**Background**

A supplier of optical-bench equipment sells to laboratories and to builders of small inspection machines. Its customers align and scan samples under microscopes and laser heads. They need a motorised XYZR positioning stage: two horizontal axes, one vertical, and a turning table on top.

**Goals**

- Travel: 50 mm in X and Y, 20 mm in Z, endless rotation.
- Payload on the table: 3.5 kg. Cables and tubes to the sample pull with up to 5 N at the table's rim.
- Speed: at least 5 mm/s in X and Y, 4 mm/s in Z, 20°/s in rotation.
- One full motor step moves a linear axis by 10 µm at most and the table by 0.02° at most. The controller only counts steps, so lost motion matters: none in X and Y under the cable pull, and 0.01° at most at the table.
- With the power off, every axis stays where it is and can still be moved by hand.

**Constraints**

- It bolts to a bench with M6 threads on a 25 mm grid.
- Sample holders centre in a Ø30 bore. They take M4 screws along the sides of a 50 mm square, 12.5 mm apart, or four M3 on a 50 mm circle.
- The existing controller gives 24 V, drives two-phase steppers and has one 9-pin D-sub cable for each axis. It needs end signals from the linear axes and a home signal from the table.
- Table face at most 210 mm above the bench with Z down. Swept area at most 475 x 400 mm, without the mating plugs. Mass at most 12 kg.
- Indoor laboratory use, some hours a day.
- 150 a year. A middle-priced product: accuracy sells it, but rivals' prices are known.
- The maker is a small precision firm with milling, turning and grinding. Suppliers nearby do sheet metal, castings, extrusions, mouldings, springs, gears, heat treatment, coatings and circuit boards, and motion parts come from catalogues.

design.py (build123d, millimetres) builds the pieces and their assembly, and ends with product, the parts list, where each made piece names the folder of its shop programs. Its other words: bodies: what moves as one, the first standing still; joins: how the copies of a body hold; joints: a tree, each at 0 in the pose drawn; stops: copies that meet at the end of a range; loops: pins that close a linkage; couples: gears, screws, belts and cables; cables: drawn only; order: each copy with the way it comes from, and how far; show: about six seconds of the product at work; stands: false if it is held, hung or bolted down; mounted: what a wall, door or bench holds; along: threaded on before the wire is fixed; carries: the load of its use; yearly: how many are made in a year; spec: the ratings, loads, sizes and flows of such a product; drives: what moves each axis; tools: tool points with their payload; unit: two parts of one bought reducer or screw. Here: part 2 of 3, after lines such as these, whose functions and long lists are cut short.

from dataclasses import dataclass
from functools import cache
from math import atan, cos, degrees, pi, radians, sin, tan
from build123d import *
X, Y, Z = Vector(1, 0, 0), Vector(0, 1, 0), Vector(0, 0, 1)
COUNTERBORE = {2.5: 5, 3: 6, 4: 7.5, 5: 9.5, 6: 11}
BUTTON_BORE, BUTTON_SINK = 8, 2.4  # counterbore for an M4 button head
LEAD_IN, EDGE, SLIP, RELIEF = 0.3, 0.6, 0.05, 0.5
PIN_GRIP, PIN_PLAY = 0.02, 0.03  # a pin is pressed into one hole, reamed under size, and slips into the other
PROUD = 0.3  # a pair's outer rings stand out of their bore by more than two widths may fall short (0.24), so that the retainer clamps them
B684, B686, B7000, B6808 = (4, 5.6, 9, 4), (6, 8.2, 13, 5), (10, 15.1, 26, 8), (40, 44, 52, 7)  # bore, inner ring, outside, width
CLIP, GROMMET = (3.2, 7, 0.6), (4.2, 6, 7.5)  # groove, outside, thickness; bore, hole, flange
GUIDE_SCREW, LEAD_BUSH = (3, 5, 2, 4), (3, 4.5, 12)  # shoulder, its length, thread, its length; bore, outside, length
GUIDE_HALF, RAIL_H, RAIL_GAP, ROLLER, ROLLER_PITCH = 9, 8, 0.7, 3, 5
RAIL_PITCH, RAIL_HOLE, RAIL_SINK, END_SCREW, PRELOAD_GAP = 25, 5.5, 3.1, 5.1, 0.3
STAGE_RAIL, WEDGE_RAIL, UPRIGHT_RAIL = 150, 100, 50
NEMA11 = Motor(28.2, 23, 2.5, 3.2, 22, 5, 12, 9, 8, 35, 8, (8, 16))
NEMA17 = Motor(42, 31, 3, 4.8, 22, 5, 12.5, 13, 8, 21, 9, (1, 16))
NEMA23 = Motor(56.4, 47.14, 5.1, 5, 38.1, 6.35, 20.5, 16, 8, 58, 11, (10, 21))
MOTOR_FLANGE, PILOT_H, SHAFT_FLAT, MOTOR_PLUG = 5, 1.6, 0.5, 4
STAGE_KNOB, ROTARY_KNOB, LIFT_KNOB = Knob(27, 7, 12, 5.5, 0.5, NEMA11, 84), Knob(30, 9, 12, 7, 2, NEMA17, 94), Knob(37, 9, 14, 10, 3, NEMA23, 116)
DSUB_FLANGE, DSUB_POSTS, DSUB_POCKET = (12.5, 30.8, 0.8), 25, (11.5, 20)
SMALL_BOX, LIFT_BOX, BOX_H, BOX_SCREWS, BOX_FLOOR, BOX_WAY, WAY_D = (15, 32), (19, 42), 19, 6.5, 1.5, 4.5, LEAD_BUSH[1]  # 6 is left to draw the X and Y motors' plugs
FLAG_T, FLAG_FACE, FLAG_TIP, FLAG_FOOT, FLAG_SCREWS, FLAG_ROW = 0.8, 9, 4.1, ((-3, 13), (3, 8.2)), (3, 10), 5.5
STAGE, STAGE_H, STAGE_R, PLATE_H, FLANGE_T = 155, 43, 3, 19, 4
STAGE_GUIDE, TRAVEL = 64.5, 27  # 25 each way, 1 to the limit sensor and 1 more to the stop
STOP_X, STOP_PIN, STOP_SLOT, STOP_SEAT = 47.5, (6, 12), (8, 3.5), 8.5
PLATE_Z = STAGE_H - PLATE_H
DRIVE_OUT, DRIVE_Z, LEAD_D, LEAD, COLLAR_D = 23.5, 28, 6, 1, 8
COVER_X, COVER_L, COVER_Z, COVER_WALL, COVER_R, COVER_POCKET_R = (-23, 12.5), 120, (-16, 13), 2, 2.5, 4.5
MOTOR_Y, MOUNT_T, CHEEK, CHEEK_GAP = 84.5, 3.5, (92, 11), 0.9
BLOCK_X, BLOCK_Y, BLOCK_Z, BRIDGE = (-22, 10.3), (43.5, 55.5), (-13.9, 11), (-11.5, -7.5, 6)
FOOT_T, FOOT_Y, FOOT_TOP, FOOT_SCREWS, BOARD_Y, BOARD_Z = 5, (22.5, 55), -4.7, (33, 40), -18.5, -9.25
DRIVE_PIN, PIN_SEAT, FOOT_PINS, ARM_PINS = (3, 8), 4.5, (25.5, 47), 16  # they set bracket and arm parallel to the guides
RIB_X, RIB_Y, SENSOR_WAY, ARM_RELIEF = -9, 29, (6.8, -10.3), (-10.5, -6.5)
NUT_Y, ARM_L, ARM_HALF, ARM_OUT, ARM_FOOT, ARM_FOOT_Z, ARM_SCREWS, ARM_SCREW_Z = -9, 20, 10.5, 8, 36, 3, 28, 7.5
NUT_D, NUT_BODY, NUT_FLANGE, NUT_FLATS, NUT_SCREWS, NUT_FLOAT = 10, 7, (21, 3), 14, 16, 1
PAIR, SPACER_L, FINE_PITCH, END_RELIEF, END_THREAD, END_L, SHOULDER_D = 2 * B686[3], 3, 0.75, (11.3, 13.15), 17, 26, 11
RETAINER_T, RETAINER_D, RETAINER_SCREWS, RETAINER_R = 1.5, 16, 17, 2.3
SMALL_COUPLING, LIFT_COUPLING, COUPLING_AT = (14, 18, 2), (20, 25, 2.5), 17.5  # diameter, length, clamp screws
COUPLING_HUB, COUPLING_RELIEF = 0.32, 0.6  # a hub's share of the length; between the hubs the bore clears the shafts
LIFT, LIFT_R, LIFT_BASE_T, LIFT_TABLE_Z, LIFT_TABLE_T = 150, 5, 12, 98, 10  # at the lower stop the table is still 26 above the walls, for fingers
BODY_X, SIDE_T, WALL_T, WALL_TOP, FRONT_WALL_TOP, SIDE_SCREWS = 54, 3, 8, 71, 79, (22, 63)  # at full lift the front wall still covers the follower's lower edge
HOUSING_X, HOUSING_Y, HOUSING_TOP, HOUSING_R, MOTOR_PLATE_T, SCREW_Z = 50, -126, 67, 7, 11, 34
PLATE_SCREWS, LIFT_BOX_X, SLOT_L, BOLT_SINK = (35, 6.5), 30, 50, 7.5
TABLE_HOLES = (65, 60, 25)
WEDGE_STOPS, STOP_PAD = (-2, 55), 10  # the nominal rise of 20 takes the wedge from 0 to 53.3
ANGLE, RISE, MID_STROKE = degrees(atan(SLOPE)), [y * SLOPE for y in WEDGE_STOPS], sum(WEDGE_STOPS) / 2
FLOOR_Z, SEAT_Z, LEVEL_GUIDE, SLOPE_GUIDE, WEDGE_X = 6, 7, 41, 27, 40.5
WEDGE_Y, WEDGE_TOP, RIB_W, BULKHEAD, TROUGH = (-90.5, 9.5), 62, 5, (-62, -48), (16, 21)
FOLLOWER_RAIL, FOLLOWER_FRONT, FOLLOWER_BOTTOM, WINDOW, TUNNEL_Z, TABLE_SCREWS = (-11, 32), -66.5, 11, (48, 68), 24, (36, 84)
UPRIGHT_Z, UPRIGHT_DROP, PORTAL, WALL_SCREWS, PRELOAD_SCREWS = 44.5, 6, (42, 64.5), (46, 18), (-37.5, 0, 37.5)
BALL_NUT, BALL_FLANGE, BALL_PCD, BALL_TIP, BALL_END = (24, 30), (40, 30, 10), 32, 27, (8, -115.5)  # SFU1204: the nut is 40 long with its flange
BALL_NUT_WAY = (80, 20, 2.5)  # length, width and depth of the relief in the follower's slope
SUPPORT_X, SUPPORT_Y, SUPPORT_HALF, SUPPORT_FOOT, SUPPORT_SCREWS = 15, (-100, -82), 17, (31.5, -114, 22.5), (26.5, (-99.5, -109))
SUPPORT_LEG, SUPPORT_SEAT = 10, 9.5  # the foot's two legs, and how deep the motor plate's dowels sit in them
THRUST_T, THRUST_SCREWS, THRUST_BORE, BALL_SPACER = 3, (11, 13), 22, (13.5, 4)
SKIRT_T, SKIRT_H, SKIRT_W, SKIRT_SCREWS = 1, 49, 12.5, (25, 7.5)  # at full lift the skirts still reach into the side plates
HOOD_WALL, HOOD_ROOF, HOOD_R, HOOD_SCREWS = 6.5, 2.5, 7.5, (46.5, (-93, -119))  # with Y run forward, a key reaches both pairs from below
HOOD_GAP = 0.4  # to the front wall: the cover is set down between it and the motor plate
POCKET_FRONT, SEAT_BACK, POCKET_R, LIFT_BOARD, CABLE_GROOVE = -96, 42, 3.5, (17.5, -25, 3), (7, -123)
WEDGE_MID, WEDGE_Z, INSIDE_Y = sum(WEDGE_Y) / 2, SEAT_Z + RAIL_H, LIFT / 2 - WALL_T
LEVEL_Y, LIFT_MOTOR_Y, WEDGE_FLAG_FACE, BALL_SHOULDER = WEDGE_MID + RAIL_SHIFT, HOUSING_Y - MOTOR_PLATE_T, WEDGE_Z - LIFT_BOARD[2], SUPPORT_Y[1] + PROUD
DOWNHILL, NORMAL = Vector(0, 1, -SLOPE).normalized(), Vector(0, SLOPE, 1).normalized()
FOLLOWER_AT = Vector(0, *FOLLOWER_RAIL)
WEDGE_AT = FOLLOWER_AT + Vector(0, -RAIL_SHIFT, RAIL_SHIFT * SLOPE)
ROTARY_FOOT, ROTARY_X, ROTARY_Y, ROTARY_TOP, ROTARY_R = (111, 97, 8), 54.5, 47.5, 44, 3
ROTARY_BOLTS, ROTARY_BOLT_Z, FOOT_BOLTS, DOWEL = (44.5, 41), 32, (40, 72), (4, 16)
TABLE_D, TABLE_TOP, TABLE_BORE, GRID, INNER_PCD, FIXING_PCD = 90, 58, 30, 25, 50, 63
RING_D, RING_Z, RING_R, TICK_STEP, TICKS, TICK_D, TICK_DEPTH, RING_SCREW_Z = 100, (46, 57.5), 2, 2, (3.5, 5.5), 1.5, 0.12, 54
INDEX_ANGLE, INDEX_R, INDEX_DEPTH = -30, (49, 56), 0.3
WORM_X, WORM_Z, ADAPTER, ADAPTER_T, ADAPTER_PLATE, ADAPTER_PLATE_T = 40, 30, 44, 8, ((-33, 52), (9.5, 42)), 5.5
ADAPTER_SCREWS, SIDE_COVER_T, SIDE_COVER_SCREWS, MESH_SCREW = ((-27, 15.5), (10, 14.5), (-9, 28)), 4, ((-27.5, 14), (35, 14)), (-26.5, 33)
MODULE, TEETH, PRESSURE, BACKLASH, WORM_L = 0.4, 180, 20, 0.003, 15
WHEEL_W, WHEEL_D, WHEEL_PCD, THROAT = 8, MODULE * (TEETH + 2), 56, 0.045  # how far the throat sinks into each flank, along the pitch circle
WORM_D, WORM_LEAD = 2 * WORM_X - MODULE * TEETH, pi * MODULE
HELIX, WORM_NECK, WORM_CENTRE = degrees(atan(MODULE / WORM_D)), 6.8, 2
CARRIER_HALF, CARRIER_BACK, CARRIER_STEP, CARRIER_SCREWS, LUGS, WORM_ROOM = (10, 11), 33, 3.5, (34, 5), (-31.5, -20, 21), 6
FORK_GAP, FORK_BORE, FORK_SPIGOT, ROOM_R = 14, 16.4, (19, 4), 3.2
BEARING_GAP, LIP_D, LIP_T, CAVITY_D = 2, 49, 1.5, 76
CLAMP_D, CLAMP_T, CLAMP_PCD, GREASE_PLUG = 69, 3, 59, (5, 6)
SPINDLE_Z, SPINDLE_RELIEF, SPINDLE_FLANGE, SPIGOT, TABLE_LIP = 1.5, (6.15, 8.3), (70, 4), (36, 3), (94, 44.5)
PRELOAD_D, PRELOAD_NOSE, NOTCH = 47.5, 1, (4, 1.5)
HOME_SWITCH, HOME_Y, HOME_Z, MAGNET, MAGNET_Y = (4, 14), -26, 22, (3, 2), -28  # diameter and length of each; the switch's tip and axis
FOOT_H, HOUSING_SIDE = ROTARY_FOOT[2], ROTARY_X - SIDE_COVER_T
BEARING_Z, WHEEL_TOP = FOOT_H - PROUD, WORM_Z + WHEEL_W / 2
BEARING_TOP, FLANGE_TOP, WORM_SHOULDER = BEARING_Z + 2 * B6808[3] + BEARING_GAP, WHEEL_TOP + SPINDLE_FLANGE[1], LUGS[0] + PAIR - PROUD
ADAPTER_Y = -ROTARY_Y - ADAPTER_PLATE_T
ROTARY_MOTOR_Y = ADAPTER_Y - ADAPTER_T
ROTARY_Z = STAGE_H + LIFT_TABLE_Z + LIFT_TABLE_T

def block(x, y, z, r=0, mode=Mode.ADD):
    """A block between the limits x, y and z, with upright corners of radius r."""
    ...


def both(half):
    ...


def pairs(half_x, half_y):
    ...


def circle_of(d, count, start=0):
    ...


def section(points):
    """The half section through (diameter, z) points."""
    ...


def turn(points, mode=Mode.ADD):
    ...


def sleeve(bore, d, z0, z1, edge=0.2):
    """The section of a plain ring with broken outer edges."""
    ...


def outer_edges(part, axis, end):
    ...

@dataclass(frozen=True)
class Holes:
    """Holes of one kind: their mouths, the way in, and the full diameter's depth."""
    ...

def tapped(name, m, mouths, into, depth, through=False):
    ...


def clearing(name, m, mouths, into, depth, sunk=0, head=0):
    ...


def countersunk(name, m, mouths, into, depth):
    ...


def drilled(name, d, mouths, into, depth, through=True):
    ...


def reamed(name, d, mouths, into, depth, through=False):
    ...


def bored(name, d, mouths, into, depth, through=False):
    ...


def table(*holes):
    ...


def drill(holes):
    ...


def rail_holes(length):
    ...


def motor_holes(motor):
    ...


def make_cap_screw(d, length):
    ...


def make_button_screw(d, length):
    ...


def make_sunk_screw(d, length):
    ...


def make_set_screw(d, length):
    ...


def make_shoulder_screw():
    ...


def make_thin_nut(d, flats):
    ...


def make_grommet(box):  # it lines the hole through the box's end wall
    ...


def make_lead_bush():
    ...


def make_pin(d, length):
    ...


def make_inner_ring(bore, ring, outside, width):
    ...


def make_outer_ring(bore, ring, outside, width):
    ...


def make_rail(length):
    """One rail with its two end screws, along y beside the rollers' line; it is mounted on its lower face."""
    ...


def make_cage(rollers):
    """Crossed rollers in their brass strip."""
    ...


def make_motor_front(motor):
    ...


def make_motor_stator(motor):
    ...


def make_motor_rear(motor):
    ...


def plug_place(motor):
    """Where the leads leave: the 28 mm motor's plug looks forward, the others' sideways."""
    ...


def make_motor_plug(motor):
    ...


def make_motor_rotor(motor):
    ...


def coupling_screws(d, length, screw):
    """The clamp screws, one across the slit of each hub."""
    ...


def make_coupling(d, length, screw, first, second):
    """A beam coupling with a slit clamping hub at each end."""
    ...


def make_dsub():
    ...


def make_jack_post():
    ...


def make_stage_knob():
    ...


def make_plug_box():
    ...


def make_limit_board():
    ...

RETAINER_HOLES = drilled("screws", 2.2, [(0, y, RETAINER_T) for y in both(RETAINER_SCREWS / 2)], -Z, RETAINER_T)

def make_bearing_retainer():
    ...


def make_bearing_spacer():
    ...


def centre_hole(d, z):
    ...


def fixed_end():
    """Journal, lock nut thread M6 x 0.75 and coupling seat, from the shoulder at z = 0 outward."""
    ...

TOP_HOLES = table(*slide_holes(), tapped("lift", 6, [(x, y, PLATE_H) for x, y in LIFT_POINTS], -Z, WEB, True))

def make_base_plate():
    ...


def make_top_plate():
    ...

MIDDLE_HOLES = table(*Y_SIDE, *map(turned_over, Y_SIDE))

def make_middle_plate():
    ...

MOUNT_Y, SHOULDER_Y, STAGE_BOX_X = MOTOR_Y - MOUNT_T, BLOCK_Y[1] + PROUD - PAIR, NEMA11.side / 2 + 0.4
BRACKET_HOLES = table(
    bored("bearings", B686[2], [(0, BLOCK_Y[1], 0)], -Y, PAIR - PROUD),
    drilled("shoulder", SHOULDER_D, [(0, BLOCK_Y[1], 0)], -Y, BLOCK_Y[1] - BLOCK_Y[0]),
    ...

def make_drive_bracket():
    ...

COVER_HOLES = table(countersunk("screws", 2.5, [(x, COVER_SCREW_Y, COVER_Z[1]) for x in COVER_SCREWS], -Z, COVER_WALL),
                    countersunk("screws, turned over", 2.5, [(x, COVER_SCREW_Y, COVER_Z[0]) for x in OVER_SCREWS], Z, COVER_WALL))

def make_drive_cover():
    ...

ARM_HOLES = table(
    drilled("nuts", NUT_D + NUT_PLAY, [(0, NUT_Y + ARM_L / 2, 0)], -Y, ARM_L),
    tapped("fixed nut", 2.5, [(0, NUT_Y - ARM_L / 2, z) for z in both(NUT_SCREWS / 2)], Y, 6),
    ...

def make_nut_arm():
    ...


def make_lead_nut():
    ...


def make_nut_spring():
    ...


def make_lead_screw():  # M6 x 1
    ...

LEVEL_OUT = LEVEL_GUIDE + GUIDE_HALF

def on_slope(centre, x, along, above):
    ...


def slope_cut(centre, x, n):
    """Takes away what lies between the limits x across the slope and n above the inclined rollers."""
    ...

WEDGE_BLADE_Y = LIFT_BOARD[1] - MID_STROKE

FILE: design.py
WEDGE_HOLES = table(
    tapped("level rails", 3, [(x, WEDGE_MID + y, WEDGE_Z) for x in both(LEVEL_GUIDE - RAIL_HOLE) for y in rail_holes(WEDGE_RAIL)[:-1]], Z, 6),
    tapped("level rail ends", 3, [(x, WEDGE_MID + rail_holes(WEDGE_RAIL)[-1], WEDGE_Z) for x in both(LEVEL_GUIDE - RAIL_HOLE)], Z, 10, True),
    tapped("flag", 2, [(LIFT_BOARD[0] + FLAG_ROW, WEDGE_BLADE_Y - y, WEDGE_Z) for y in FLAG_SCREWS], Z, 4),
    tapped("inclined rails", 3, [on_slope(WEDGE_AT, x, s, -RAIL_H / 2) for x in both(SLOPE_GUIDE - RAIL_HOLE) for s in rail_holes(WEDGE_RAIL)], -NORMAL, 6),
    bored("ball nut", BALL_NUT[0], [(0, BULKHEAD[0], SCREW_Z)], Y, BULKHEAD[1] - BULKHEAD[0] + RELIEF, True),  # H7 for the SFU1204 nut, on through the trough's corners
    tapped("nut flange", 4, [(x, BULKHEAD[0], SCREW_Z + z) for x, z in circle_of(BALL_PCD, 4, 45)], Y, 7.2))


def make_wedge():
    shoulder, seat = LEVEL_GUIDE - GUIDE_HALF, SLOPE_GUIDE - GUIDE_HALF
    with BuildPart() as wedge:
        block(both(WEDGE_X), WEDGE_Y, (WEDGE_Z, WEDGE_TOP))
        slope_cut(WEDGE_AT, both(LIFT), (RAIL_H / 2 - RELIEF, LIFT))
        for side in both(1):
            block((side * (shoulder - RIB_W), side * shoulder), WEDGE_Y, (SEAT_Z + 1, WEDGE_Z))
            slope_cut(WEDGE_AT, (side * seat, side * LIFT), (-RAIL_H / 2, LIFT))
            slope_cut(WEDGE_AT, (side * (SLOPE_GUIDE - RELIEF), side * LIFT), (-RAIL_H / 2 - RELIEF, LIFT))
        block(both(TROUGH[0]), (-LIFT, BULKHEAD[0]), (0, WEDGE_TOP), mode=Mode.SUBTRACT)
        block(both(TROUGH[0]), (BULKHEAD[1], LIFT), (TROUGH[1], WEDGE_TOP), 5.5, Mode.SUBTRACT)
        drill(WEDGE_HOLES)
    return wedge.part


def follower_bore(along):
    """The counterbores of one pair of rail screws, square to the slope and out through the top."""
    seats = [on_slope(FOLLOWER_AT, x, along, RAIL_H / 2) for x in both(SLOPE_GUIDE + RAIL_HOLE)]
    length = round((LIFT_TABLE_Z - seats[0].Z) / NORMAL.Z + 2)
    return clearing(f"rail screws at {along}", 4, [p + NORMAL * length for p in seats], -NORMAL, length, length - 8)


FOLLOWER_BACK, FOLLOWER_BORES = INSIDE_Y - RAIL_H, [follower_bore(s) for s in rail_holes(WEDGE_RAIL)]
FOLLOWER_HOLES = table(
    *FOLLOWER_BORES,
    tapped("table", 5, [(x, y, LIFT_TABLE_Z) for x, y in pairs(TABLE_SCREWS[0] / 2, TABLE_SCREWS[1] / 2)], -Z, 9),
    tapped("upright rails", 3, [(x, FOLLOWER_BACK, UPRIGHT_Z - UPRIGHT_DROP + z) for x in both(LEVEL_GUIDE - RAIL_HOLE) for z in rail_holes(UPRIGHT_RAIL)], -Y, 6),
    tapped("preload", 3, [on_slope(FOLLOWER_AT, -WEDGE_X, s, 0) for s in rail_holes(WEDGE_RAIL)], X, WEDGE_X - SLOPE_GUIDE - GUIDE_HALF - PRELOAD_GAP, True))


def make_follower():
    wall = SLOPE_GUIDE + GUIDE_HALF
    with BuildPart() as follower:
        block(both(WEDGE_X), (FOLLOWER_FRONT, FOLLOWER_BACK), (FOLLOWER_BOTTOM, LIFT_TABLE_Z))
        block(both(LEVEL_GUIDE - GUIDE_HALF), (FOLLOWER_BACK, INSIDE_Y - RELIEF), (FOLLOWER_BOTTOM, LIFT_TABLE_Z))
        slope_cut(FOLLOWER_AT, both(LIFT), (-LIFT, RELIEF - RAIL_H / 2))
        slope_cut(FOLLOWER_AT, (-wall - PRELOAD_GAP, wall), (-LIFT, RAIL_H / 2))
        slope_cut(FOLLOWER_AT, both(SLOPE_GUIDE + RELIEF), (-LIFT, RAIL_H / 2 + RELIEF))
        with BuildSketch(Plane(on_slope(FOLLOWER_AT, 0, 0, RAIL_H / 2 + RELIEF), x_dir=DOWNHILL, z_dir=NORMAL)):  # with the lift down, the ball nut's end lies in it
            SlotOverall(*BALL_NUT_WAY[:2])
        extrude(amount=BALL_NUT_WAY[2], mode=Mode.SUBTRACT)
        block(both(WINDOW[0] / 2), both(WINDOW[1] / 2), (0, LIFT_TABLE_Z), 10, Mode.SUBTRACT)
        block(both(WINDOW[0] / 2), (0, LIFT), (0, TUNNEL_Z), mode=Mode.SUBTRACT)
        drill(FOLLOWER_HOLES)
    return follower.part


def wall_holes(y, feet):
    return [tapped("feet", 3, [(s * x, y, LIFT_BASE_T) for x in feet for s in both(1)], Z, 6.1),
            *(tapped(f"{name} side plate", 3, [(s * BODY_X, y, z) for z in SIDE_SCREWS], X * -s, 5.8) for name, s in (("left", -1), ("right", 1)))]


FRONT_WALL_HOLES = table(*wall_holes(WALL_T / 2 - LIFT / 2, WALL_SCREWS[:1]))
BACK_WALL_HOLES = table(
    *wall_holes(LIFT / 2 - WALL_T / 2, WALL_SCREWS),
    clearing("rail screws", 4, [(x, LIFT / 2, UPRIGHT_Z + z) for x in both(LEVEL_GUIDE + RAIL_HOLE) for z in rail_holes(UPRIGHT_RAIL)], -Y, WALL_T, 4.4),
    tapped("preload", 3, [(-BODY_X, INSIDE_Y - RAIL_H / 2, UPRIGHT_Z + z) for z in rail_holes(UPRIGHT_RAIL)], X, BODY_X - LEVEL_OUT - PRELOAD_GAP, True))
STOP_FACE = WEDGE_Y[1] + WEDGE_STOPS[1]


def make_front_wall():
    with BuildPart() as wall:
        block(both(BODY_X), (-LIFT / 2, -INSIDE_Y), (LIFT_BASE_T, FRONT_WALL_TOP))
        with BuildSketch(Plane.XZ):  # the wedge runs through it into the drive housing
            RectangleRounded(2 * PORTAL[0], 2 * PORTAL[1], 5.5)
        extrude(amount=LIFT, mode=Mode.SUBTRACT)
        chamfer(outer_edges(wall, Axis.Y, 0), EDGE)
        drill(FRONT_WALL_HOLES)
    return wall.part


def make_back_wall():
    high = (LIFT_BASE_T, WALL_TOP)
    with BuildPart() as wall:
        block(both(BODY_X), (FOLLOWER_BACK + RELIEF, LIFT / 2), high)
        block((-LEVEL_OUT - PRELOAD_GAP, LEVEL_OUT), (0, INSIDE_Y), high, mode=Mode.SUBTRACT)
        block(both(LEVEL_GUIDE + RELIEF), (0, INSIDE_Y + RELIEF), high, mode=Mode.SUBTRACT)
        block(both(STOP_PAD), (STOP_FACE, LIFT / 2), (LIFT_BASE_T, TROUGH[1]))  # the wedge's upper stop
        drill(BACK_WALL_HOLES)
    return wall.part


SIDE_H = WALL_TOP - LIFT_BASE_T
SIDE_HOLES = table(countersunk("screws", 3, [(x, z - LIFT_BASE_T, SIDE_T) for x in both(LIFT / 2 - WALL_T / 2) for z in SIDE_SCREWS], -Z, SIDE_T))


def make_side_plate():
    with BuildPart() as plate:
        block(both(LIFT / 2), (0, SIDE_H), (0, SIDE_T))
        drill(SIDE_HOLES)
    return plate.part


SKIRT_X, SKIRT_Y, SKIRT_L = BODY_X - RELIEF, (FOLLOWER_FRONT + FOLLOWER_BACK - RELIEF) / 2, FOLLOWER_BACK - RELIEF - FOLLOWER_FRONT
SKIRT_CORNER, SKIRT_HOLES = 3 * SKIRT_T, clearing("screws", 3, [(x, SKIRT_T, SKIRT_SCREWS[1]) for x in both(SKIRT_SCREWS[0])], -Y, SKIRT_T)


def make_skirt():
    """Its web lies flat. The flange that it hangs by stands up from it, and so do its ends, which reach in to the follower."""
    t, ends = SKIRT_T, Plane.XZ.offset(-SKIRT_CORNER) * Pos(0, SKIRT_L / 2)
    flange = Plane.YZ.offset(SKIRT_CORNER - SKIRT_L / 2) * Pos(SKIRT_L / 2, SKIRT_L / 2)
    with BuildPart() as skirt:
        for plane, length in ((ends, SKIRT_CORNER - SKIRT_H), (flange, SKIRT_L - 2 * SKIRT_CORNER)):
            with BuildSketch(plane):
                RectangleRounded(SKIRT_L, SKIRT_L, 2 * t)
                RectangleRounded(SKIRT_L - 2 * t, SKIRT_L - 2 * t, t, mode=Mode.SUBTRACT)
            extrude(amount=length)
        block(both(SKIRT_L / 2), (0, SKIRT_H), (0, SKIRT_W), mode=Mode.INTERSECT)
        drill(table(SKIRT_HOLES))
    return skirt.part


ROTARY_CORNERS = [(-ROTARY_BOLTS[0], -ROTARY_BOLTS[1]), (-ROTARY_BOLTS[0], ROTARY_BOLTS[1]), ROTARY_BOLTS]
DOWEL_AT, DOWEL_OUT = (ROTARY_BOLTS[0], -ROTARY_BOLTS[1]), (DOWEL[1] - FOOT_H) / 2  # the coupling takes the fourth bolt's place
LIFT_TABLE_HOLES = table(
    Holes("payload", "tap", 6, [(x, y, LIFT_TABLE_T) for x, y in pairs(*TABLE_HOLES[:2]) + pairs(TABLE_HOLES[0], TABLE_HOLES[2]) + pairs(TABLE_HOLES[2], TABLE_HOLES[1])],
          -Z, LIFT_TABLE_T, sink=6.8),
    clearing("follower", 5, [(x, y, LIFT_TABLE_T) for x, y in pairs(TABLE_SCREWS[0] / 2, TABLE_SCREWS[1] / 2)], -Z, LIFT_TABLE_T, 5.4),
    tapped("rotary table", 5, [(x, y, LIFT_TABLE_T) for x, y in ROTARY_CORNERS], -Z, LIFT_TABLE_T, True),
    tapped("skirts", 3, [(x, SKIRT_Y + y, 0) for x, y in pairs(SKIRT_X - SKIRT_SCREWS[1], SKIRT_SCREWS[0])], Z, 6),
    reamed("dowel", DOWEL[0] + PIN_PLAY, [(*DOWEL_AT, LIFT_TABLE_T)], -Z, LIFT_TABLE_T, True))


def make_lift_table():
    with BuildPart() as plate:
        block(both(LIFT / 2), (FOLLOWER_FRONT, LIFT / 2), (0, LIFT_TABLE_T), LIFT_R)  # it ends behind the front wall
        chamfer(outer_edges(plate, Axis.Z, -1) + outer_edges(plate, Axis.Z, 0), EDGE)
        drill(LIFT_TABLE_HOLES)
    return plate.part


SUPPORT_FACE = WEDGE_Y[0] + WEDGE_STOPS[0]  # the wedge's lower stop
THRUST_POINTS, LEG_END = pairs(*THRUST_SCREWS), HOUSING_Y + RELIEF
LEG_POINTS = [(x, (LIFT_BASE_T + SUPPORT_FOOT[2]) / 2) for x in both(SUPPORT_FOOT[0] - SUPPORT_LEG / 2)]
SUPPORT_HOLES = table(
    bored("bearings", B7000[2], [(0, SUPPORT_Y[1], SCREW_Z)], -Y, 2 * B7000[3] - PROUD),
    drilled("shoulder", THRUST_BORE, [(0, SUPPORT_Y[1], SCREW_Z)], -Y, SUPPORT_Y[1] - SUPPORT_Y[0]),
    tapped("thrust plate", 3, [(x, SUPPORT_Y[1], SCREW_Z + z) for x, z in THRUST_POINTS], -Y, 6),
    reamed("dowels", DOWEL[0] - PIN_GRIP, [(x, LEG_END, z) for x, z in LEG_POINTS], Y, SUPPORT_SEAT),
    clearing("foot", 4, [(x, y, SUPPORT_FOOT[2]) for x in both(SUPPORT_SCREWS[0]) for y in SUPPORT_SCREWS[1]], -Z, SUPPORT_FOOT[2] - LIFT_BASE_T))


def make_bearing_block():
    """Dowels in its legs hold the motor plate, and so the motor, in line with the ball screw."""
    half, front, top = SUPPORT_FOOT
    with BuildPart() as support:
        block(both(half), (LEG_END, SUPPORT_FACE), (LIFT_BASE_T, top))
        block(both(half - SUPPORT_LEG), (LEG_END, front), (LIFT_BASE_T, top), mode=Mode.SUBTRACT)
        block(both(SUPPORT_X), SUPPORT_Y, (LIFT_BASE_T, SCREW_Z + SUPPORT_HALF))
        drill(SUPPORT_HOLES)
    return support.part


THRUST_HOLES = clearing("screws", 3, [(x, y, THRUST_T) for x, y in THRUST_POINTS], -Z, THRUST_T)


def make_thrust_plate():
    with BuildPart() as plate:
        with BuildSketch():
            RectangleRounded(2 * SUPPORT_X, 2 * SUPPORT_HALF, 4)
            Circle(THRUST_BORE / 2, mode=Mode.SUBTRACT)
        extrude(amount=THRUST_T)
        drill(table(THRUST_HOLES))
    return plate.part


def housing_outline(y, half, bottom, top, r):
    """The drive housing's section at y, with round shoulders."""
    with BuildSketch(Plane.XZ.offset(-y)) as outline:
        with Locations((0, bottom)):
            Rectangle(2 * half, top - bottom, align=(Align.CENTER, Align.MIN))
        fillet(outline.vertices().group_by(Axis.Y)[-1], r)
    return outline.sketch


MOTOR_PLATE_HOLES = table(
    bored("pilot", NEMA23.pilot + SLIP, [(0, LIFT_MOTOR_Y, SCREW_Z)], Y, MOTOR_PLATE_T, True),  # NEMA 23
    tapped("motor", 5, [(x, LIFT_MOTOR_Y, SCREW_Z + z) for x, z in motor_holes(NEMA23)], Y, MOTOR_PLATE_T, True),
    clearing("base", 5, [(x, LIFT_MOTOR_Y, PLATE_SCREWS[1]) for x in both(PLATE_SCREWS[0])], Y, MOTOR_PLATE_T, 5.2),
    reamed("dowels", DOWEL[0] + PIN_PLAY, [(x, HOUSING_Y, z) for x, z in LEG_POINTS], -Y, DOWEL[1] - SUPPORT_SEAT),
    drilled("sensor leads", WAY_D, [(LIFT_BOX_X + BOX_WAY, LIFT_MOTOR_Y, SCREW_Z)], Y, MOTOR_PLATE_T),
    clearing("box", 2.5, [(LIFT_BOX_X + LIFT_BOX[0] / 2, HOUSING_Y, SCREW_Z + z) for z in both(BOX_SCREWS)], -Y, MOTOR_PLATE_T, 3))
PLATE_EDGE = 1


def make_motor_plate():
    with BuildPart() as plate:
        extrude(housing_outline(HOUSING_Y, HOUSING_X, 0, HOUSING_TOP, HOUSING_R), MOTOR_PLATE_T)
        chamfer(outer_edges(plate, Axis.Y, 0), PLATE_EDGE)
        drill(MOTOR_PLATE_HOLES)
    return plate.part


HOOD_HOLES = table(tapped("base", 2.5, [(x, y, LIFT_BASE_T) for x in both(HOOD_SCREWS[0]) for y in HOOD_SCREWS[1]], Z, 6))


def make_lift_cover():
    with BuildPart() as cover:
        extrude(housing_outline(-LIFT / 2 - HOOD_GAP, HOUSING_X, LIFT_BASE_T, HOUSING_TOP, HOUSING_R), -HOUSING_Y - LIFT / 2 - HOOD_GAP)
        extrude(housing_outline(-LIFT / 2, HOUSING_X - HOOD_WALL, 0, HOUSING_TOP - HOOD_ROOF, HOOD_R), LIFT, mode=Mode.SUBTRACT)
        drill(HOOD_HOLES)
    return cover.part


# ---------------------------------------------------------------- rotary table
FOOT_POINTS, CLAMP_POINTS = pairs(FOOT_BOLTS[0] / 2, FOOT_BOLTS[1] / 2), circle_of(CLAMP_PCD, 6)
ROTARY_FOOT_HOLES = table(
    clearing("bolts", 5, [(x, y, 0) for x, y in ROTARY_CORNERS], Z, FOOT_H),
    clearing("housing", 4, [(x, y, 0) for x, y in FOOT_POINTS], Z, FOOT_H, 4.4),
    reamed("dowel", DOWEL[0] - PIN_GRIP, [(*DOWEL_AT, 0)], Z, FOOT_H, True))


def make_rotary_foot():
    with BuildPart() as foot:
        with BuildSketch():
            RectangleRounded(*ROTARY_FOOT[:2], 1)
            Circle(CLAMP_D / 2 + RELIEF, mode=Mode.SUBTRACT)
        extrude(amount=FOOT_H)
        drill(ROTARY_FOOT_HOLES)
    return foot.part


CLAMP_HOLES = clearing("screws", 3, [(x, y, CLAMP_T) for x, y in CLAMP_POINTS], -Z, CLAMP_T)


def make_clamp_ring():  # it clamps the main bearings' outer rings against the housing's lip
    with BuildPart() as ring:
        with BuildSketch():
            Circle(CLAMP_D / 2)
            Circle(LIP_D / 2, mode=Mode.SUBTRACT)
        extrude(amount=CLAMP_T)
        drill(table(CLAMP_HOLES))
    return ring.part


HOUSING_H, ROTARY_BOX_X = ROTARY_TOP - FOOT_H, WORM_X - ADAPTER / 2
CARRIER_X, CARRIER_Z = ([middle + v for v in both(half)] for middle, half in zip((WORM_X, WORM_Z), CARRIER_HALF))
LOCK_POINTS = [(CARRIER_SCREWS[0], WORM_Z + z) for z in both(CARRIER_SCREWS[1])]
HOME_X, HOME_BACK = ROTARY_BOX_X - BOX_WAY, HOME_Y - HOME_SWITCH[1]
ROTARY_HOLES = table(
    bored("bearings", B6808[2], [(0, 0, FOOT_H)], Z, BEARING_TOP - FOOT_H),
    tapped("clamp ring", 3, [(x, y, FOOT_H) for x, y in CLAMP_POINTS], Z, 6),
    tapped("foot", 4, [(x, y, FOOT_H) for x, y in FOOT_POINTS], Z, 7.5),
    reamed("dowel", DOWEL[0] + PIN_PLAY, [(*DOWEL_AT, FOOT_H)], Z, DOWEL_OUT + 1),
    clearing("bolts", 5, [(x, y, ROTARY_TOP) for x, y in ROTARY_CORNERS], -Z, HOUSING_H, ROTARY_TOP - ROTARY_BOLT_Z),
    drilled("key to the coupling", COUNTERBORE[5], [(*DOWEL_AT, ROTARY_TOP)], -Z, ROTARY_TOP - CARRIER_Z[1]),
    tapped("side cover", 4, [(HOUSING_SIDE, y, z) for y, z in SIDE_COVER_SCREWS], -X, 9.6),
    tapped("adapter", 4, [(x, -ROTARY_Y, z) for x, z in ADAPTER_SCREWS], Y, 6),
    drilled("home switch", HOME_SWITCH[0] + 0.1, [(HOME_X, -ROTARY_Y, HOME_Z)], Y, ROTARY_Y + HOME_Y, False),
    clearing("carrier", 3, [(x, ROTARY_Y, z) for x, z in LOCK_POINTS], -Y, ROTARY_Y - CARRIER_BACK, 4.5),
    tapped("grease", GREASE_PLUG[0], [(0, ROTARY_Y, WORM_Z)], -Y, ROTARY_Y - CAVITY_D / 2 + RELIEF, True))  # it opens onto the wheel's teeth, which carry the grease to the worm
INDEX_LINE = [Vector(r, 0, ROTARY_TOP).rotate(Axis.Z, INDEX_ANGLE) for r in INDEX_R]


def make_rotary_housing():
    with BuildPart() as housing:
        block((-ROTARY_X, HOUSING_SIDE), both(ROTARY_Y), (FOOT_H, ROTARY_TOP))
        fillet(housing.edges().filter_by(Axis.Z).group_by(Axis.X)[0], ROTARY_R)
        chamfer(outer_edges(housing, Axis.Z, -1), EDGE)
        turn([(0, 0), (LIP_D, 0), (LIP_D, BEARING_TOP + LIP_T), (CAVITY_D, BEARING_TOP + LIP_T), (CAVITY_D, ROTARY_TOP), (0, ROTARY_TOP)], Mode.SUBTRACT)
        with BuildSketch(Plane.YZ.offset(CARRIER_X[0] - RELIEF)):  # the carrier's room, open to the side and the front; it slides on the lower wall
            with Locations((CARRIER_BACK, CARRIER_Z[0])):
                RectangleRounded(2 * ROTARY_Y, 2 * CARRIER_HALF[1] + RELIEF, ROOM_R, align=(Align.MAX, Align.MIN))
        extrude(amount=ROTARY_X, mode=Mode.SUBTRACT)
        with BuildSketch(Plane.XZ.offset(-HOME_BACK)):  # the way of the home switch's lead
            with Locations((HOME_X, (HOME_Z + WORM_Z) / 2)):
                SlotCenterToCenter(WORM_Z - HOME_Z, WAY_D, rotation=90)
        extrude(amount=ROTARY_Y, mode=Mode.SUBTRACT)
        with BuildSketch(Plane(INDEX_LINE[0], x_dir=Z, z_dir=INDEX_LINE[1] - INDEX_LINE[0])):  # the scale's index
            RegularPolygon(INDEX_DEPTH, 4)
        extrude(amount=INDEX_R[1] - INDEX_R[0], mode=Mode.SUBTRACT)
        drill(ROTARY_HOLES)
    return housing.part


SIDE_COVER_HOLES = table(
    clearing("screws", 4, [(ROTARY_X, y, z) for y, z in SIDE_COVER_SCREWS], -X, SIDE_COVER_T, BUTTON_SINK, BUTTON_BORE),
    tapped("mesh screw", 3, [(ROTARY_X, *MESH_SCREW)], -X, SIDE_COVER_T, True))


def make_side_cover():
    """The rotary housing's right side."""
    with BuildPart() as cover:
        block((HOUSING_SIDE, ROTARY_X), (RELIEF - ROTARY_Y, ROTARY_Y), (FOOT_H + RELIEF, ROTARY_TOP))
        fillet(cover.edges().filter_by(Axis.Z).group_by(Axis.X)[-1], ROTARY_R)
        drill(SIDE_COVER_HOLES)
    return cover.part


FORK_Y, FORK_TIP, WORM_FLOOR = RELIEF - ROTARY_Y, -ROTARY_Y - FORK_SPIGOT[1], WORM_Z - WORM_ROOM
CARRIER_HOLES = table(
    Holes("coupling's room", "bore", FORK_BORE, [(WORM_X, FORK_TIP, WORM_Z)], Y, LUGS[0] - FORK_TIP, False),
    bored("bearing pair", B686[2], [(WORM_X, LUGS[0], WORM_Z)], Y, PAIR - PROUD),
    drilled("shoulder", SHOULDER_D, [(WORM_X, LUGS[0], WORM_Z)], Y, LUGS[1] + ROOM_R - LUGS[0]),
    Holes("floating bearing", "ream", B684[2], [(WORM_X, LUGS[2] - ROOM_R, WORM_Z)], Y, CARRIER_BACK + ROOM_R - LUGS[2]),
    tapped("retainer", 2, [(WORM_X, LUGS[0], WORM_Z + z) for z in both(RETAINER_SCREWS / 2)], Y, 5.2),
    tapped("lock", 3, [(x, CARRIER_BACK, z) for x, z in LOCK_POINTS], -Y, 6.8))


def make_worm_carrier():
    """It holds the worm's bearings, and by the spigot on its fork the motor's adapter in line with them.
    With its own and the adapter's screws eased, the mesh screw pushes both toward the wheel; their holes allow 0.2 each way."""
    with BuildPart() as carrier:
        block(CARRIER_X, (FORK_Y, CARRIER_BACK - CARRIER_STEP), CARRIER_Z)
        block(CARRIER_X, (FORK_Y, CARRIER_BACK), (CARRIER_Z[0] + CARRIER_STEP, CARRIER_Z[1] - CARRIER_STEP))
        with BuildSketch(Plane.XZ.offset(-FORK_Y)):
            with Locations((WORM_X, WORM_Z)):
                Circle((FORK_SPIGOT[0] - 0.04) / 2)
        extrude(amount=FORK_Y - FORK_TIP)
        block([WORM_X + x for x in both(FORK_GAP / 2)], (FORK_TIP, LUGS[0]), CARRIER_Z, mode=Mode.SUBTRACT)
        block((0, WORM_X + WORM_ROOM), LUGS[1:], (WORM_FLOOR, ROTARY_TOP), ROOM_R, Mode.SUBTRACT)
        turn([(0, WORM_FLOOR), (CAVITY_D, WORM_FLOOR), (CAVITY_D, ROTARY_TOP), (0, ROTARY_TOP)], Mode.SUBTRACT)
        drill(CARRIER_HOLES)
    return carrier.part

ADAPTER_HOLES = table(
    bored("pilot", NEMA17.pilot + SLIP, [(WORM_X, ROTARY_MOTOR_Y, WORM_Z)], Y, 2.5),  # NEMA 17
    bored("carrier", FORK_SPIGOT[0], [(WORM_X, -ROTARY_Y, WORM_Z)], -Y, ADAPTER_T + ADAPTER_PLATE_T, True),
    clearing("housing", 4, [(x, ADAPTER_Y, z) for x, z in ADAPTER_SCREWS], Y, ADAPTER_PLATE_T, BUTTON_SINK, BUTTON_BORE),
    clearing("motor", 3, [(WORM_X + x, -ROTARY_Y, WORM_Z + z) for x, z in motor_holes(NEMA17)], -Y, ADAPTER_T + ADAPTER_PLATE_T, ADAPTER_PLATE_T + 4),
    drilled("sensor leads", WAY_D, [(HOME_X, -ROTARY_Y, WORM_Z)], -Y, ADAPTER_PLATE_T),
    clearing("box", 2.5, [(ROTARY_BOX_X - SMALL_BOX[0] / 2, -ROTARY_Y, WORM_Z + z) for z in both(BOX_SCREWS)], -Y, ADAPTER_PLATE_T, 2.6))


def make_motor_adapter():
    (x0, x1), (z0, z1) = ADAPTER_PLATE
    with BuildPart() as adapter:
        with BuildSketch(Plane.XZ.offset(-ADAPTER_Y)):
            with Locations((WORM_X, WORM_Z)):
                RectangleRounded(ADAPTER, ADAPTER, 2)
        extrude(amount=ADAPTER_T)
        chamfer(outer_edges(adapter, Axis.Y, 0), EDGE)
        with BuildSketch(Plane.XZ.offset(ROTARY_Y)):
            with Locations(((x0 + x1) / 2, (z0 + z1) / 2)):
                RectangleRounded(x1 - x0, z1 - z0, 1.5)
        extrude(amount=ADAPTER_PLATE_T)
        drill(ADAPTER_HOLES)
    return adapter.part


WORM_TIP, WORM_ROOT = WORM_D + 2 * MODULE, WORM_D - 2.5 * MODULE
GROOVE_ROOT = WORM_LEAD / 2 - 2.5 * MODULE * tan(radians(PRESSURE))
WORM_MID, WORM_JOURNAL = WORM_SHOULDER, WORM_SHOULDER - LUGS[2] - 1  # z runs from the bearings' shoulder toward the motor
CLIP_GROOVE = (WORM_JOURNAL - B684[3] - 0.7, WORM_JOURNAL - B684[3])  # DIN 6799
WORM_END = CLIP_GROOVE[0] - 1.5
WORM_BODY = [(B684[0] - 2 * LEAD_IN, WORM_END), (B684[0], WORM_END + LEAD_IN), (B684[0], WORM_JOURNAL), (5.4, WORM_JOURNAL), (WORM_NECK, WORM_JOURNAL + 0.7),
             (WORM_NECK, WORM_MID - WORM_L / 2 - 1), (WORM_TIP, WORM_MID - WORM_L / 2), (WORM_TIP, WORM_MID + WORM_L / 2),
             (WORM_NECK, WORM_MID + WORM_L / 2 + 1), (WORM_NECK, -4), (COLLAR_D, -3.4), (COLLAR_D, 0)]


def make_worm():  # one start, right hand
    deep = (WORM_TIP - WORM_ROOT) / 2 + 0.1
    mouth, turns = GROOVE_ROOT / 2 + deep * tan(radians(PRESSURE)), round(WORM_L / 2 / WORM_LEAD) + 2
    flanks = section([(WORM_ROOT, -GROOVE_ROOT / 2), (WORM_ROOT + 2 * deep, -mouth), (WORM_ROOT + 2 * deep, mouth), (WORM_ROOT, GROOVE_ROOT / 2)])
    groove = Solid.sweep(flanks, Edge.make_helix(WORM_LEAD, WORM_LEAD, WORM_D / 2), is_frenet=True)
    with BuildPart() as worm:
        turn([*centre_hole(WORM_CENTRE, WORM_END), *WORM_BODY, *fixed_end(), (0, END_L)])
        turn(sleeve(CLIP[0], WORM_D, *CLIP_GROOVE), Mode.SUBTRACT)
        for k in range(-turns, turns):
            add(Pos(0, 0, WORM_MID + k * WORM_LEAD) * groove, mode=Mode.SUBTRACT, clean=False)
    return worm.part


FIXING_POINTS, WHEEL_POINTS, WHEEL_BORE = circle_of(FIXING_PCD, 4, 45), circle_of(WHEEL_PCD, 2), B6808[1]
WHEEL_HOLES = table(tapped("table screws", 4, [(x, y, WHEEL_W / 2) for x, y in FIXING_POINTS], -Z, WHEEL_W, True),
                    tapped("wheel screws", 3, [(x, y, WHEEL_W / 2) for x, y in WHEEL_POINTS], -Z, WHEEL_W, True),
                    drilled("magnet", MAGNET[0] + 0.1, [(HOME_X, MAGNET_Y, -WHEEL_W / 2)], Z, MAGNET[1], False))


def worm_tooth(tip, thinner):
    """The section of a thread that runs in the wheel, about the worm's axis."""
    flank = lambda d: (WORM_LEAD / 2 + BACKLASH - (d - WORM_D) * tan(radians(PRESSURE))) / 2 - thinner
    return section([(d, side * flank(d)) for d, side in ((WORM_ROOT, -1), (tip, -1), (tip, 1), (WORM_ROOT, 1))])


def make_worm_wheel():
    """Its teeth are hobbed thick, then run in with abrasive against the hardened worm, which the mesh screw feeds in by 0.12; then both are washed and greased.
    That throats each flank round the worm, so that it bears along a line 2 long. Two teeth share the load: 280 MPa at the rated 5 N m, 350 at a stall."""
    gash = Solid.extrude(Pos(0, -WHEEL_W, 0) * worm_tooth(2 * WORM_X - WHEEL_D + 4.5 * MODULE, THROAT), Y * 2 * WHEEL_W)
    throat = Rot(0, 0, -45) * Solid.revolve(worm_tooth(WORM_TIP + MODULE / 8, 0), 90, Axis.Z)
    gap = Pos(WORM_X, 0, 0) * Rot(-90 - HELIX, 0, 0) * Rot(0, 0, 180) * (gash + throat)
    with BuildPart() as wheel:
        Cylinder(WHEEL_D / 2, WHEEL_W)
        add([Rot(0, 0, k * 360 / TEETH) * gap for k in range(TEETH)], mode=Mode.SUBTRACT, clean=False)
        drill(table(bored("spigot", WHEEL_BORE, [(0, 0, WHEEL_W / 2)], -Z, WHEEL_W, True), *WHEEL_HOLES.values()))
    return wheel.part


SPINDLE_HOLES = table(clearing("table screws", 4, [(x, y, FLANGE_TOP) for x, y in FIXING_POINTS], -Z, SPINDLE_FLANGE[1]),
                      countersunk("wheel screws", 3, [(x, y, FLANGE_TOP) for x, y in WHEEL_POINTS], -Z, SPINDLE_FLANGE[1]))
JOURNAL, SPINDLE_SEAT, SPINDLE_NECK, SPIGOT_D, SPIGOT_TOP = B6808[0], WHEEL_BORE - 0.02, B6808[0] - 1.4, SPIGOT[0] - 0.03, FLANGE_TOP + SPIGOT[1]
TIGHT_D, TIGHT_Z = JOURNAL + 0.01, BEARING_TOP - B6808[3] - BEARING_GAP / 2  # k5 under the upper inner ring; the lower one slides, so that it can be drawn up
SPINDLE_THREAD = [(SPINDLE_NECK, SPINDLE_Z), (JOURNAL, SPINDLE_Z + 0.7)]
SPINDLE_GROOVE = [(JOURNAL, SPINDLE_RELIEF[0]), *((SPINDLE_NECK, z) for z in SPINDLE_RELIEF), (JOURNAL, SPINDLE_RELIEF[1])]
SPINDLE_SEATS = [(JOURNAL, TIGHT_Z), (TIGHT_D, TIGHT_Z), (TIGHT_D, BEARING_TOP), (SPINDLE_SEAT - 2 * LEAD_IN, BEARING_TOP), (SPINDLE_SEAT, BEARING_TOP + LEAD_IN), (SPINDLE_SEAT, WHEEL_TOP), (SPINDLE_FLANGE[0], WHEEL_TOP)]
SPINDLE_SPIGOT = [(SPINDLE_FLANGE[0], FLANGE_TOP), (SPIGOT_D, FLANGE_TOP), (SPIGOT_D, SPIGOT_TOP - LEAD_IN), (SPIGOT_D - 2 * LEAD_IN, SPIGOT_TOP)]


def make_spindle():
    with BuildPart() as spindle:
        turn([(TABLE_BORE, SPINDLE_Z), *SPINDLE_THREAD, *SPINDLE_GROOVE, *SPINDLE_SEATS, *SPINDLE_SPIGOT, (TABLE_BORE, SPIGOT_TOP)])
        drill(SPINDLE_HOLES)
    return spindle.part


PRELOAD_H = BEARING_Z - SPINDLE_Z
PRELOAD_PROFILE = [(PRELOAD_D, 0), (PRELOAD_D, PRELOAD_H - PRELOAD_NOSE), (B6808[1], PRELOAD_H - PRELOAD_NOSE), (B6808[1], PRELOAD_H)]
PRELOAD_HOLES = table(tapped("locking screw", 3, [(0, PRELOAD_D / 2, (PRELOAD_H - PRELOAD_NOSE) / 2)], -Y, (PRELOAD_D - JOURNAL) / 2 + 0.8, True))


def make_preload_ring():  # M40 x 1
    """Only the outer rings have a spacer, so it draws the inner rings together, back to back. It is turned until the table's play is gone and its drag rises, then locked."""
    with BuildPart() as ring:
        turn([(B6808[0], 0), *PRELOAD_PROFILE, (B6808[0], PRELOAD_H)])
        block(both(PRELOAD_D), both(NOTCH[0] / 2), (0, NOTCH[1]), mode=Mode.SUBTRACT)  # for a key
        drill(PRELOAD_HOLES)
    return ring.part


GRID_POINTS = [p for a in both(GRID) for b in (-GRID / 2, 0, GRID / 2) for p in ((a, b), (b, a))]
TABLE_FACE_HOLES = table(
    Holes("payload M4", "tap", 4, [(x, y, TABLE_TOP) for x, y in GRID_POINTS], -Z, 8, False, sink=5),
    Holes("payload M3", "tap", 3, [(x, y, TABLE_TOP) for x, y in circle_of(INNER_PCD, 4, 45)], -Z, 6, False, sink=3.6),
    clearing("screws", 4, [(x, y, TABLE_TOP) for x, y in FIXING_POINTS], -Z, TABLE_TOP - FLANGE_TOP, 6))
TABLE_SEAT, TABLE_HUB, RECESS_TOP = TABLE_D - SLIP, SPINDLE_FLANGE[0], SPIGOT_TOP + RELIEF


def make_rotary_table():
    lip, lip_z = TABLE_LIP
    with BuildPart() as disc:
        turn([(SPIGOT[0] + 2 * LEAD_IN, FLANGE_TOP), (TABLE_HUB, FLANGE_TOP), (TABLE_HUB, lip_z), (lip, lip_z), (lip, RING_Z[0]), (TABLE_SEAT, RING_Z[0]),
              (TABLE_SEAT, TABLE_TOP - RELIEF), (TABLE_SEAT - 2 * RELIEF, TABLE_TOP), (TABLE_BORE + 2 * LEAD_IN, TABLE_TOP), (TABLE_BORE, TABLE_TOP - LEAD_IN),
              (TABLE_BORE, RECESS_TOP), (SPIGOT[0], RECESS_TOP), (SPIGOT[0], FLANGE_TOP + LEAD_IN)])
        drill(TABLE_FACE_HOLES)
    return disc.part


RING_HOLES = table(tapped("set screw", 3, [(0, RING_D / 2, RING_SCREW_Z)], -Y, (RING_D - TABLE_D) / 2 + 0.5, True))
TICK_R = RING_D / 2 + TICK_D / 2 - TICK_DEPTH


def make_scale_ring():
    with BuildPart() as ring:
        turn([(TABLE_D + 2 * LEAD_IN, RING_Z[0]), (RING_D, RING_Z[0]), (RING_D, RING_Z[1]), (TABLE_D, RING_Z[1]), (TABLE_D, RING_Z[0] + LEAD_IN)])
        fillet(outer_edges(ring, Axis.Z, -1), RING_R)
        for step, length in ((TICK_STEP, TICKS[0]), (5 * TICK_STEP, TICKS[1])):
            with BuildSketch(Plane.XY.offset(RING_Z[0])):
                with PolarLocations(TICK_R, 360 // step):
                    Circle(TICK_D / 2)
            extrude(amount=length, mode=Mode.SUBTRACT)
        drill(RING_HOLES)
    return ring.part


# ---------------------------------------------------------------- places
BACKWARD, FORWARD, FLIP = Rot(-90, 0, 0), Rot(90, 0, 0), Rot(0, 180, 0)  # a piece's z along +y, along -y, downward
AT_MIDDLE, AT_LIFT, AT_ROTARY = Pos(0, 0, STAGE_H / 2), Pos(0, 0, STAGE_H), Pos(0, 0, ROTARY_Z)
SLIDES = [AT_MIDDLE * Location((0, 0, 0), (1, -1, 0), 180) * AT_MIDDLE.inverse(), Location()]  # X is Y turned over
PLATES = [s * Pos(0, 0, PLATE_Z) for s in SLIDES]
DRIVES = [s * Pos(STAGE / 2 + DRIVE_OUT, 0, DRIVE_Z) for s in SLIDES]
COVERS = [DRIVES[0] * Pos(0, 0, BLOCK_Z[0] - COVER_Z[0] - COVER_WALL), DRIVES[1]]  # each lies on its bracket's upper side
AT_LIFT_TABLE, AT_BALL_SCREW = AT_LIFT * Pos(0, 0, LIFT_TABLE_Z), AT_LIFT * Pos(0, 0, SCREW_Z) * BACKWARD
AT_BALL_NUT, AT_THRUST_PLATE = AT_BALL_SCREW * Pos(0, 0, BULKHEAD[0]), AT_BALL_SCREW * Pos(0, 0, BALL_SHOULDER)
SIDES = [AT_LIFT * Plane((s * BODY_X, 0, LIFT_BASE_T), x_dir=Y * s, z_dir=X * s).location for s in both(1)]
SKIRTS = [AT_LIFT_TABLE * Plane((s * SKIRT_X, SKIRT_Y, 0), x_dir=Y * s, z_dir=X * -s).location for s in both(1)]

# The fixed ends of X, Y and the worm: z runs from the shaft's shoulder toward the motor
ENDS = [d * Pos(0, SHOULDER_Y, 0) * BACKWARD for d in DRIVES] + [AT_ROTARY * Pos(WORM_X, WORM_SHOULDER, WORM_Z) * FORWARD]
RETAINERS = [e * Pos(0, 0, PAIR) for e in ENDS]
PAIRS = [e * Pos(0, 0, z) for e in ENDS for z in (0, B686[3])]
COUPLINGS = [e * Pos(0, 0, COUPLING_AT) * Rot(0, 0, a) for e, a in zip(ENDS, (-90, -90, 0))]
BALL_PAIR = [AT_BALL_SCREW * Pos(0, 0, BALL_SHOULDER - k * B7000[3]) for k in (2, 1)]
BALL_SPACER_Y = BALL_SHOULDER - 2 * B7000[3] - BALL_SPACER[1]
AT_LIFT_COUPLING = AT_BALL_SCREW * Pos(0, 0, BALL_END[1] - (1 - COUPLING_HUB) * LIFT_COUPLING[1]) * Rot(0, 0, 180)
MAIN_PAIR = [AT_ROTARY * Pos(0, 0, z) for z in (BEARING_TOP - B6808[3], BEARING_Z)]
AT_CLAMP_RING = AT_ROTARY * Pos(0, 0, BEARING_Z) * FLIP
AT_FLOATING = ENDS[2] * Pos(0, 0, WORM_JOURNAL - B684[3])

STAGE_MOTORS = [d * Pos(0, MOTOR_Y, 0) * FORWARD for d in DRIVES]
AT_LIFT_MOTOR = AT_LIFT * Pos(0, LIFT_MOTOR_Y, SCREW_Z) * BACKWARD
AT_ROTARY_MOTOR = AT_ROTARY * Pos(WORM_X, ROTARY_MOTOR_Y, WORM_Z) * BACKWARD * Rot(0, 0, 180)
KNOBS = [m * Pos(0, 0, -k.motor.length - k.gap) * FLIP
         for m, k in zip([*STAGE_MOTORS, AT_LIFT_MOTOR, AT_ROTARY_MOTOR], (STAGE_KNOB, STAGE_KNOB, LIFT_KNOB, ROTARY_KNOB))]
BOXES = [*(d * Pos(STAGE_BOX_X, MOTOR_Y, 0) for d in DRIVES), AT_LIFT * Pos(LIFT_BOX_X, LIFT_MOTOR_Y, SCREW_Z) * Rot(180, 0, 0),
         AT_ROTARY * Pos(ROTARY_BOX_X, ADAPTER_Y, WORM_Z) * Rot(0, 0, 180)]
BUSHES = [*(p for d, b in zip(DRIVES, BOXES) for p in (d * Pos(SENSOR_WAY[0], BLOCK_Y[0], SENSOR_WAY[1]), b * Pos(BOX_WAY, -4, 0))),
          *(BOXES[2] * Pos(BOX_WAY, y, 0) for y in (-LEAD_BUSH[2], 0)), BOXES[3] * Pos(BOX_WAY, -ADAPTER_PLATE_T, 0)]
BOX_SIZES = [SMALL_BOX, SMALL_BOX, LIFT_BOX, SMALL_BOX]
DSUBS = [b * Pos(w, l / 2, 0) * Rot(0, 90, 0) * Rot(0, 0, a) for b, (w, l), a in zip(BOXES, BOX_SIZES, (180, 0, 180, 0))]  # all with the wide side up
BOARDS = [*(d * Plane((-DRIVE_OUT, BOARD_Y, BOARD_Z), x_dir=Y, z_dir=X).location for d in DRIVES), AT_LIFT * Pos(*LIFT_BOARD) * Rot(0, 0, -90)]
FLAGS = [*BOARDS[:2], BOARDS[2] * Pos(MID_STROKE, 0, 0)]


def guides(frame, centre, up, apart):
    """A left and a right guide, each as its inner rail lies."""
    return [frame * Plane(Vector(centre) + X * (side * apart), x_dir=X * side, z_dir=up).location for side in both(1)]


def rail_seats(places, rows):
    return [p * Pos(-RAIL_HOLE, y, RAIL_H / 2 - RAIL_SINK) for p in places for y in rows]


def seats(frame, holes, depth=None):
    return [frame * seat for seat in holes.seats(depth)]


def preload(frame, holes, length=4):
    """Set screws, whose tips stand as far past their wall as the rail is from it."""
    return seats(frame, holes, holes.depth + PRELOAD_GAP - length)


STAGE_GUIDES = [g for s in SLIDES for g in guides(s, (0, 0, DRIVE_Z), Z, STAGE_GUIDE)]
LEVEL_INNER, LEVEL_OUTER = (guides(AT_LIFT, (0, y, SEAT_Z + RAIL_H / 2), -Z, LEVEL_GUIDE) for y in (WEDGE_MID, LEVEL_Y))
SLOPE_INNER, SLOPE_OUTER = (guides(AT_LIFT, at, NORMAL, SLOPE_GUIDE) for at in (WEDGE_AT, FOLLOWER_AT))
UPRIGHT_INNER, UPRIGHT_OUTER, UPRIGHT_CAGES = (guides(AT_LIFT, (0, INSIDE_Y - RAIL_H / 2, UPRIGHT_Z + z), Y, LEVEL_GUIDE) for z in (-UPRIGHT_DROP, 0, sum(RISE) / 2 - UPRIGHT_DROP))

if __name__ == "__main__":
    cap, dome, sunk, grub = make_cap_screw, make_button_screw, make_sunk_screw, make_set_screw
    bracket, cover, arm, lead_screw, lead_nut = make_drive_bracket(), make_drive_cover(), make_nut_arm(), make_lead_screw(), make_lead_nut()
    stage_knob, box, board, dsub, post = make_stage_knob(), make_plug_box(), make_limit_board(), make_dsub(), make_jack_post()
    assembly = Compound(children=[
        PLATES[0] * make_base_plate(),  # Base plate-1
        AT_MIDDLE * make_middle_plate(),  # Middle plate-1
        PLATES[1] * make_top_plate(),  # Top plate-1
        *[g * make_rail(STAGE_RAIL) for g in STAGE_GUIDES],  # Stage inner rail
        *[g * FLIP * make_rail(STAGE_RAIL) for g in STAGE_GUIDES],  # Stage outer rail
        *[g * make_cage(18) for g in STAGE_GUIDES],  # Stage roller cage
        *[p * cap(3, 10) for p in rail_seats(STAGE_GUIDES, rail_holes(STAGE_RAIL)[1:-1])],  # Inner rail screw
        *[p * cap(3, 8) for p in rail_seats(STAGE_GUIDES, rail_holes(STAGE_RAIL)[::5])],  # Rail end screw
        *[p * cap(4, 10) for f in PLATES for p in seats(f, TOP_HOLES["rail screws"])],  # Outer rail screw
        *[p * grub(3, 4) for f in PLATES for p in preload(f, TOP_HOLES["preload"])],  # Stage preload screw
        *[seats(s * AT_MIDDLE, MIDDLE_HOLES["stop pin"], STOP_SEAT)[0] * make_pin(*STOP_PIN) for s in SLIDES],  # Stop pin
        *[p * make_pin(*DRIVE_PIN) for s in SLIDES for p in seats(s * AT_MIDDLE, MIDDLE_HOLES["bracket pins"], PIN_SEAT)],  # Bracket pin
        *[p * make_pin(*DRIVE_PIN) for f in PLATES for p in seats(f, TOP_HOLES["arm pins"], PIN_SEAT)],  # Arm pin
        *[d * bracket for d in DRIVES],  # Drive bracket
        *[p * cap(3, 12) for d in DRIVES for p in seats(d, BRACKET_HOLES["foot"])],  # Bracket screw
        *[c * cover for c in COVERS],  # Drive cover
        *[p * sunk(2.5, 6) for c, name in zip(COVERS, ("screws, turned over", "screws")) for p in seats(c, COVER_HOLES[name])],  # Drive cover screw
        *[d * arm for d in DRIVES],  # Nut arm
        *[p * FLIP * cap(3, 10) for d in DRIVES for p in seats(d, ARM_HOLES["foot"], FOOT_T)],  # Arm screw
        *[d * Pos(0, NUT_Y + y, 0) * way * lead_nut for d in DRIVES for y, way in ((-ARM_L / 2, FORWARD), (ARM_L / 2 + NUT_FLOAT, BACKWARD))],  # Lead nut
        *[d * Pos(0, NUT_Y - ARM_L / 2 + NUT_BODY, 0) * BACKWARD * make_nut_spring() for d in DRIVES],  # Nut spring
        *[p * cap(2.5, 8) for d in DRIVES for p in seats(d, ARM_HOLES["fixed nut"], -NUT_FLANGE[1])],  # Nut screw
        *[p * make_shoulder_screw() for d in DRIVES for p in seats(d, ARM_HOLES["floating nut"])],  # Nut guide screw
        *[e * lead_screw for e in ENDS[:2]],  # Lead screw
        *[m * make_motor_front(NEMA11) for m in STAGE_MOTORS],  # Stage motor front bell
        *[m * make_motor_stator(NEMA11) for m in STAGE_MOTORS],  # Stage motor stator
        *[m * make_motor_rear(NEMA11) for m in STAGE_MOTORS],  # Stage motor rear bell
        *[m * plug_place(NEMA11).location * make_motor_plug(NEMA11) for m in STAGE_MOTORS],  # Stage motor plug
        *[m * make_motor_rotor(NEMA11) for m in STAGE_MOTORS],  # Stage motor rotor
        *[p * FLIP * cap(2.5, 6) for d in DRIVES for p in seats(d, BRACKET_HOLES["motor"], MOUNT_T)],  # Stage motor screw
        *[k * stage_knob for k in KNOBS[:2]],  # Stage knob
        *[p * FLIP * dome(2.5, 8) for d in DRIVES for p in seats(d, BRACKET_HOLES["box"], MOUNT_T)],  # Stage box screw

        *[p * make_inner_ring(*B686) for p in PAIRS],  # Shaft bearing inner ring
        *[p * make_outer_ring(*B686) for p in PAIRS],  # Shaft bearing outer ring
        *[r * make_bearing_retainer() for r in RETAINERS],  # Bearing retainer
        *[p * cap(2, 6) for r in RETAINERS for p in seats(r, RETAINER_HOLES)],  # Retainer screw
        *[e * Pos(0, 0, PAIR) * make_bearing_spacer() for e in ENDS],  # Bearing spacer
        *[e * Pos(0, 0, PAIR + SPACER_L) * make_thin_nut(6, 10) for e in ENDS],  # Lock nut
        *[c * make_coupling(*SMALL_COUPLING, 5, 5) for c in COUPLINGS],  # Coupling
        *[p * cap(2, 6) for c in COUPLINGS for p in seats(c, coupling_screws(*SMALL_COUPLING))],  # Coupling screw
        *[b * box for b in (BOXES[0], BOXES[1], BOXES[3])],  # Plug box
        *[p * dsub for p in DSUBS],  # D-sub plug
        *[p * Pos(0, y, DSUB_FLANGE[2]) * post for p in DSUBS for y in both(DSUB_POSTS / 2)],  # Jack post
        *[b * Pos(BOX_WAY, SMALL_BOX[1], 0) * BACKWARD * make_grommet(SMALL_BOX) for b in (BOXES[0], BOXES[1], BOXES[3])],  # Grommet
        *[b * BACKWARD * make_lead_bush() for b in BUSHES],  # Lead bush
        *[k * Pos(0, m.shaft / 2 - SHAFT_FLAT + 4, kind.hub / 2) * BACKWARD * grub(3, 4)
          for k, kind in zip(KNOBS, (STAGE_KNOB, STAGE_KNOB, LIFT_KNOB, ROTARY_KNOB)) for m in [kind.motor]],  # Knob screw
        *[b * board for b in BOARDS],  # Limit board
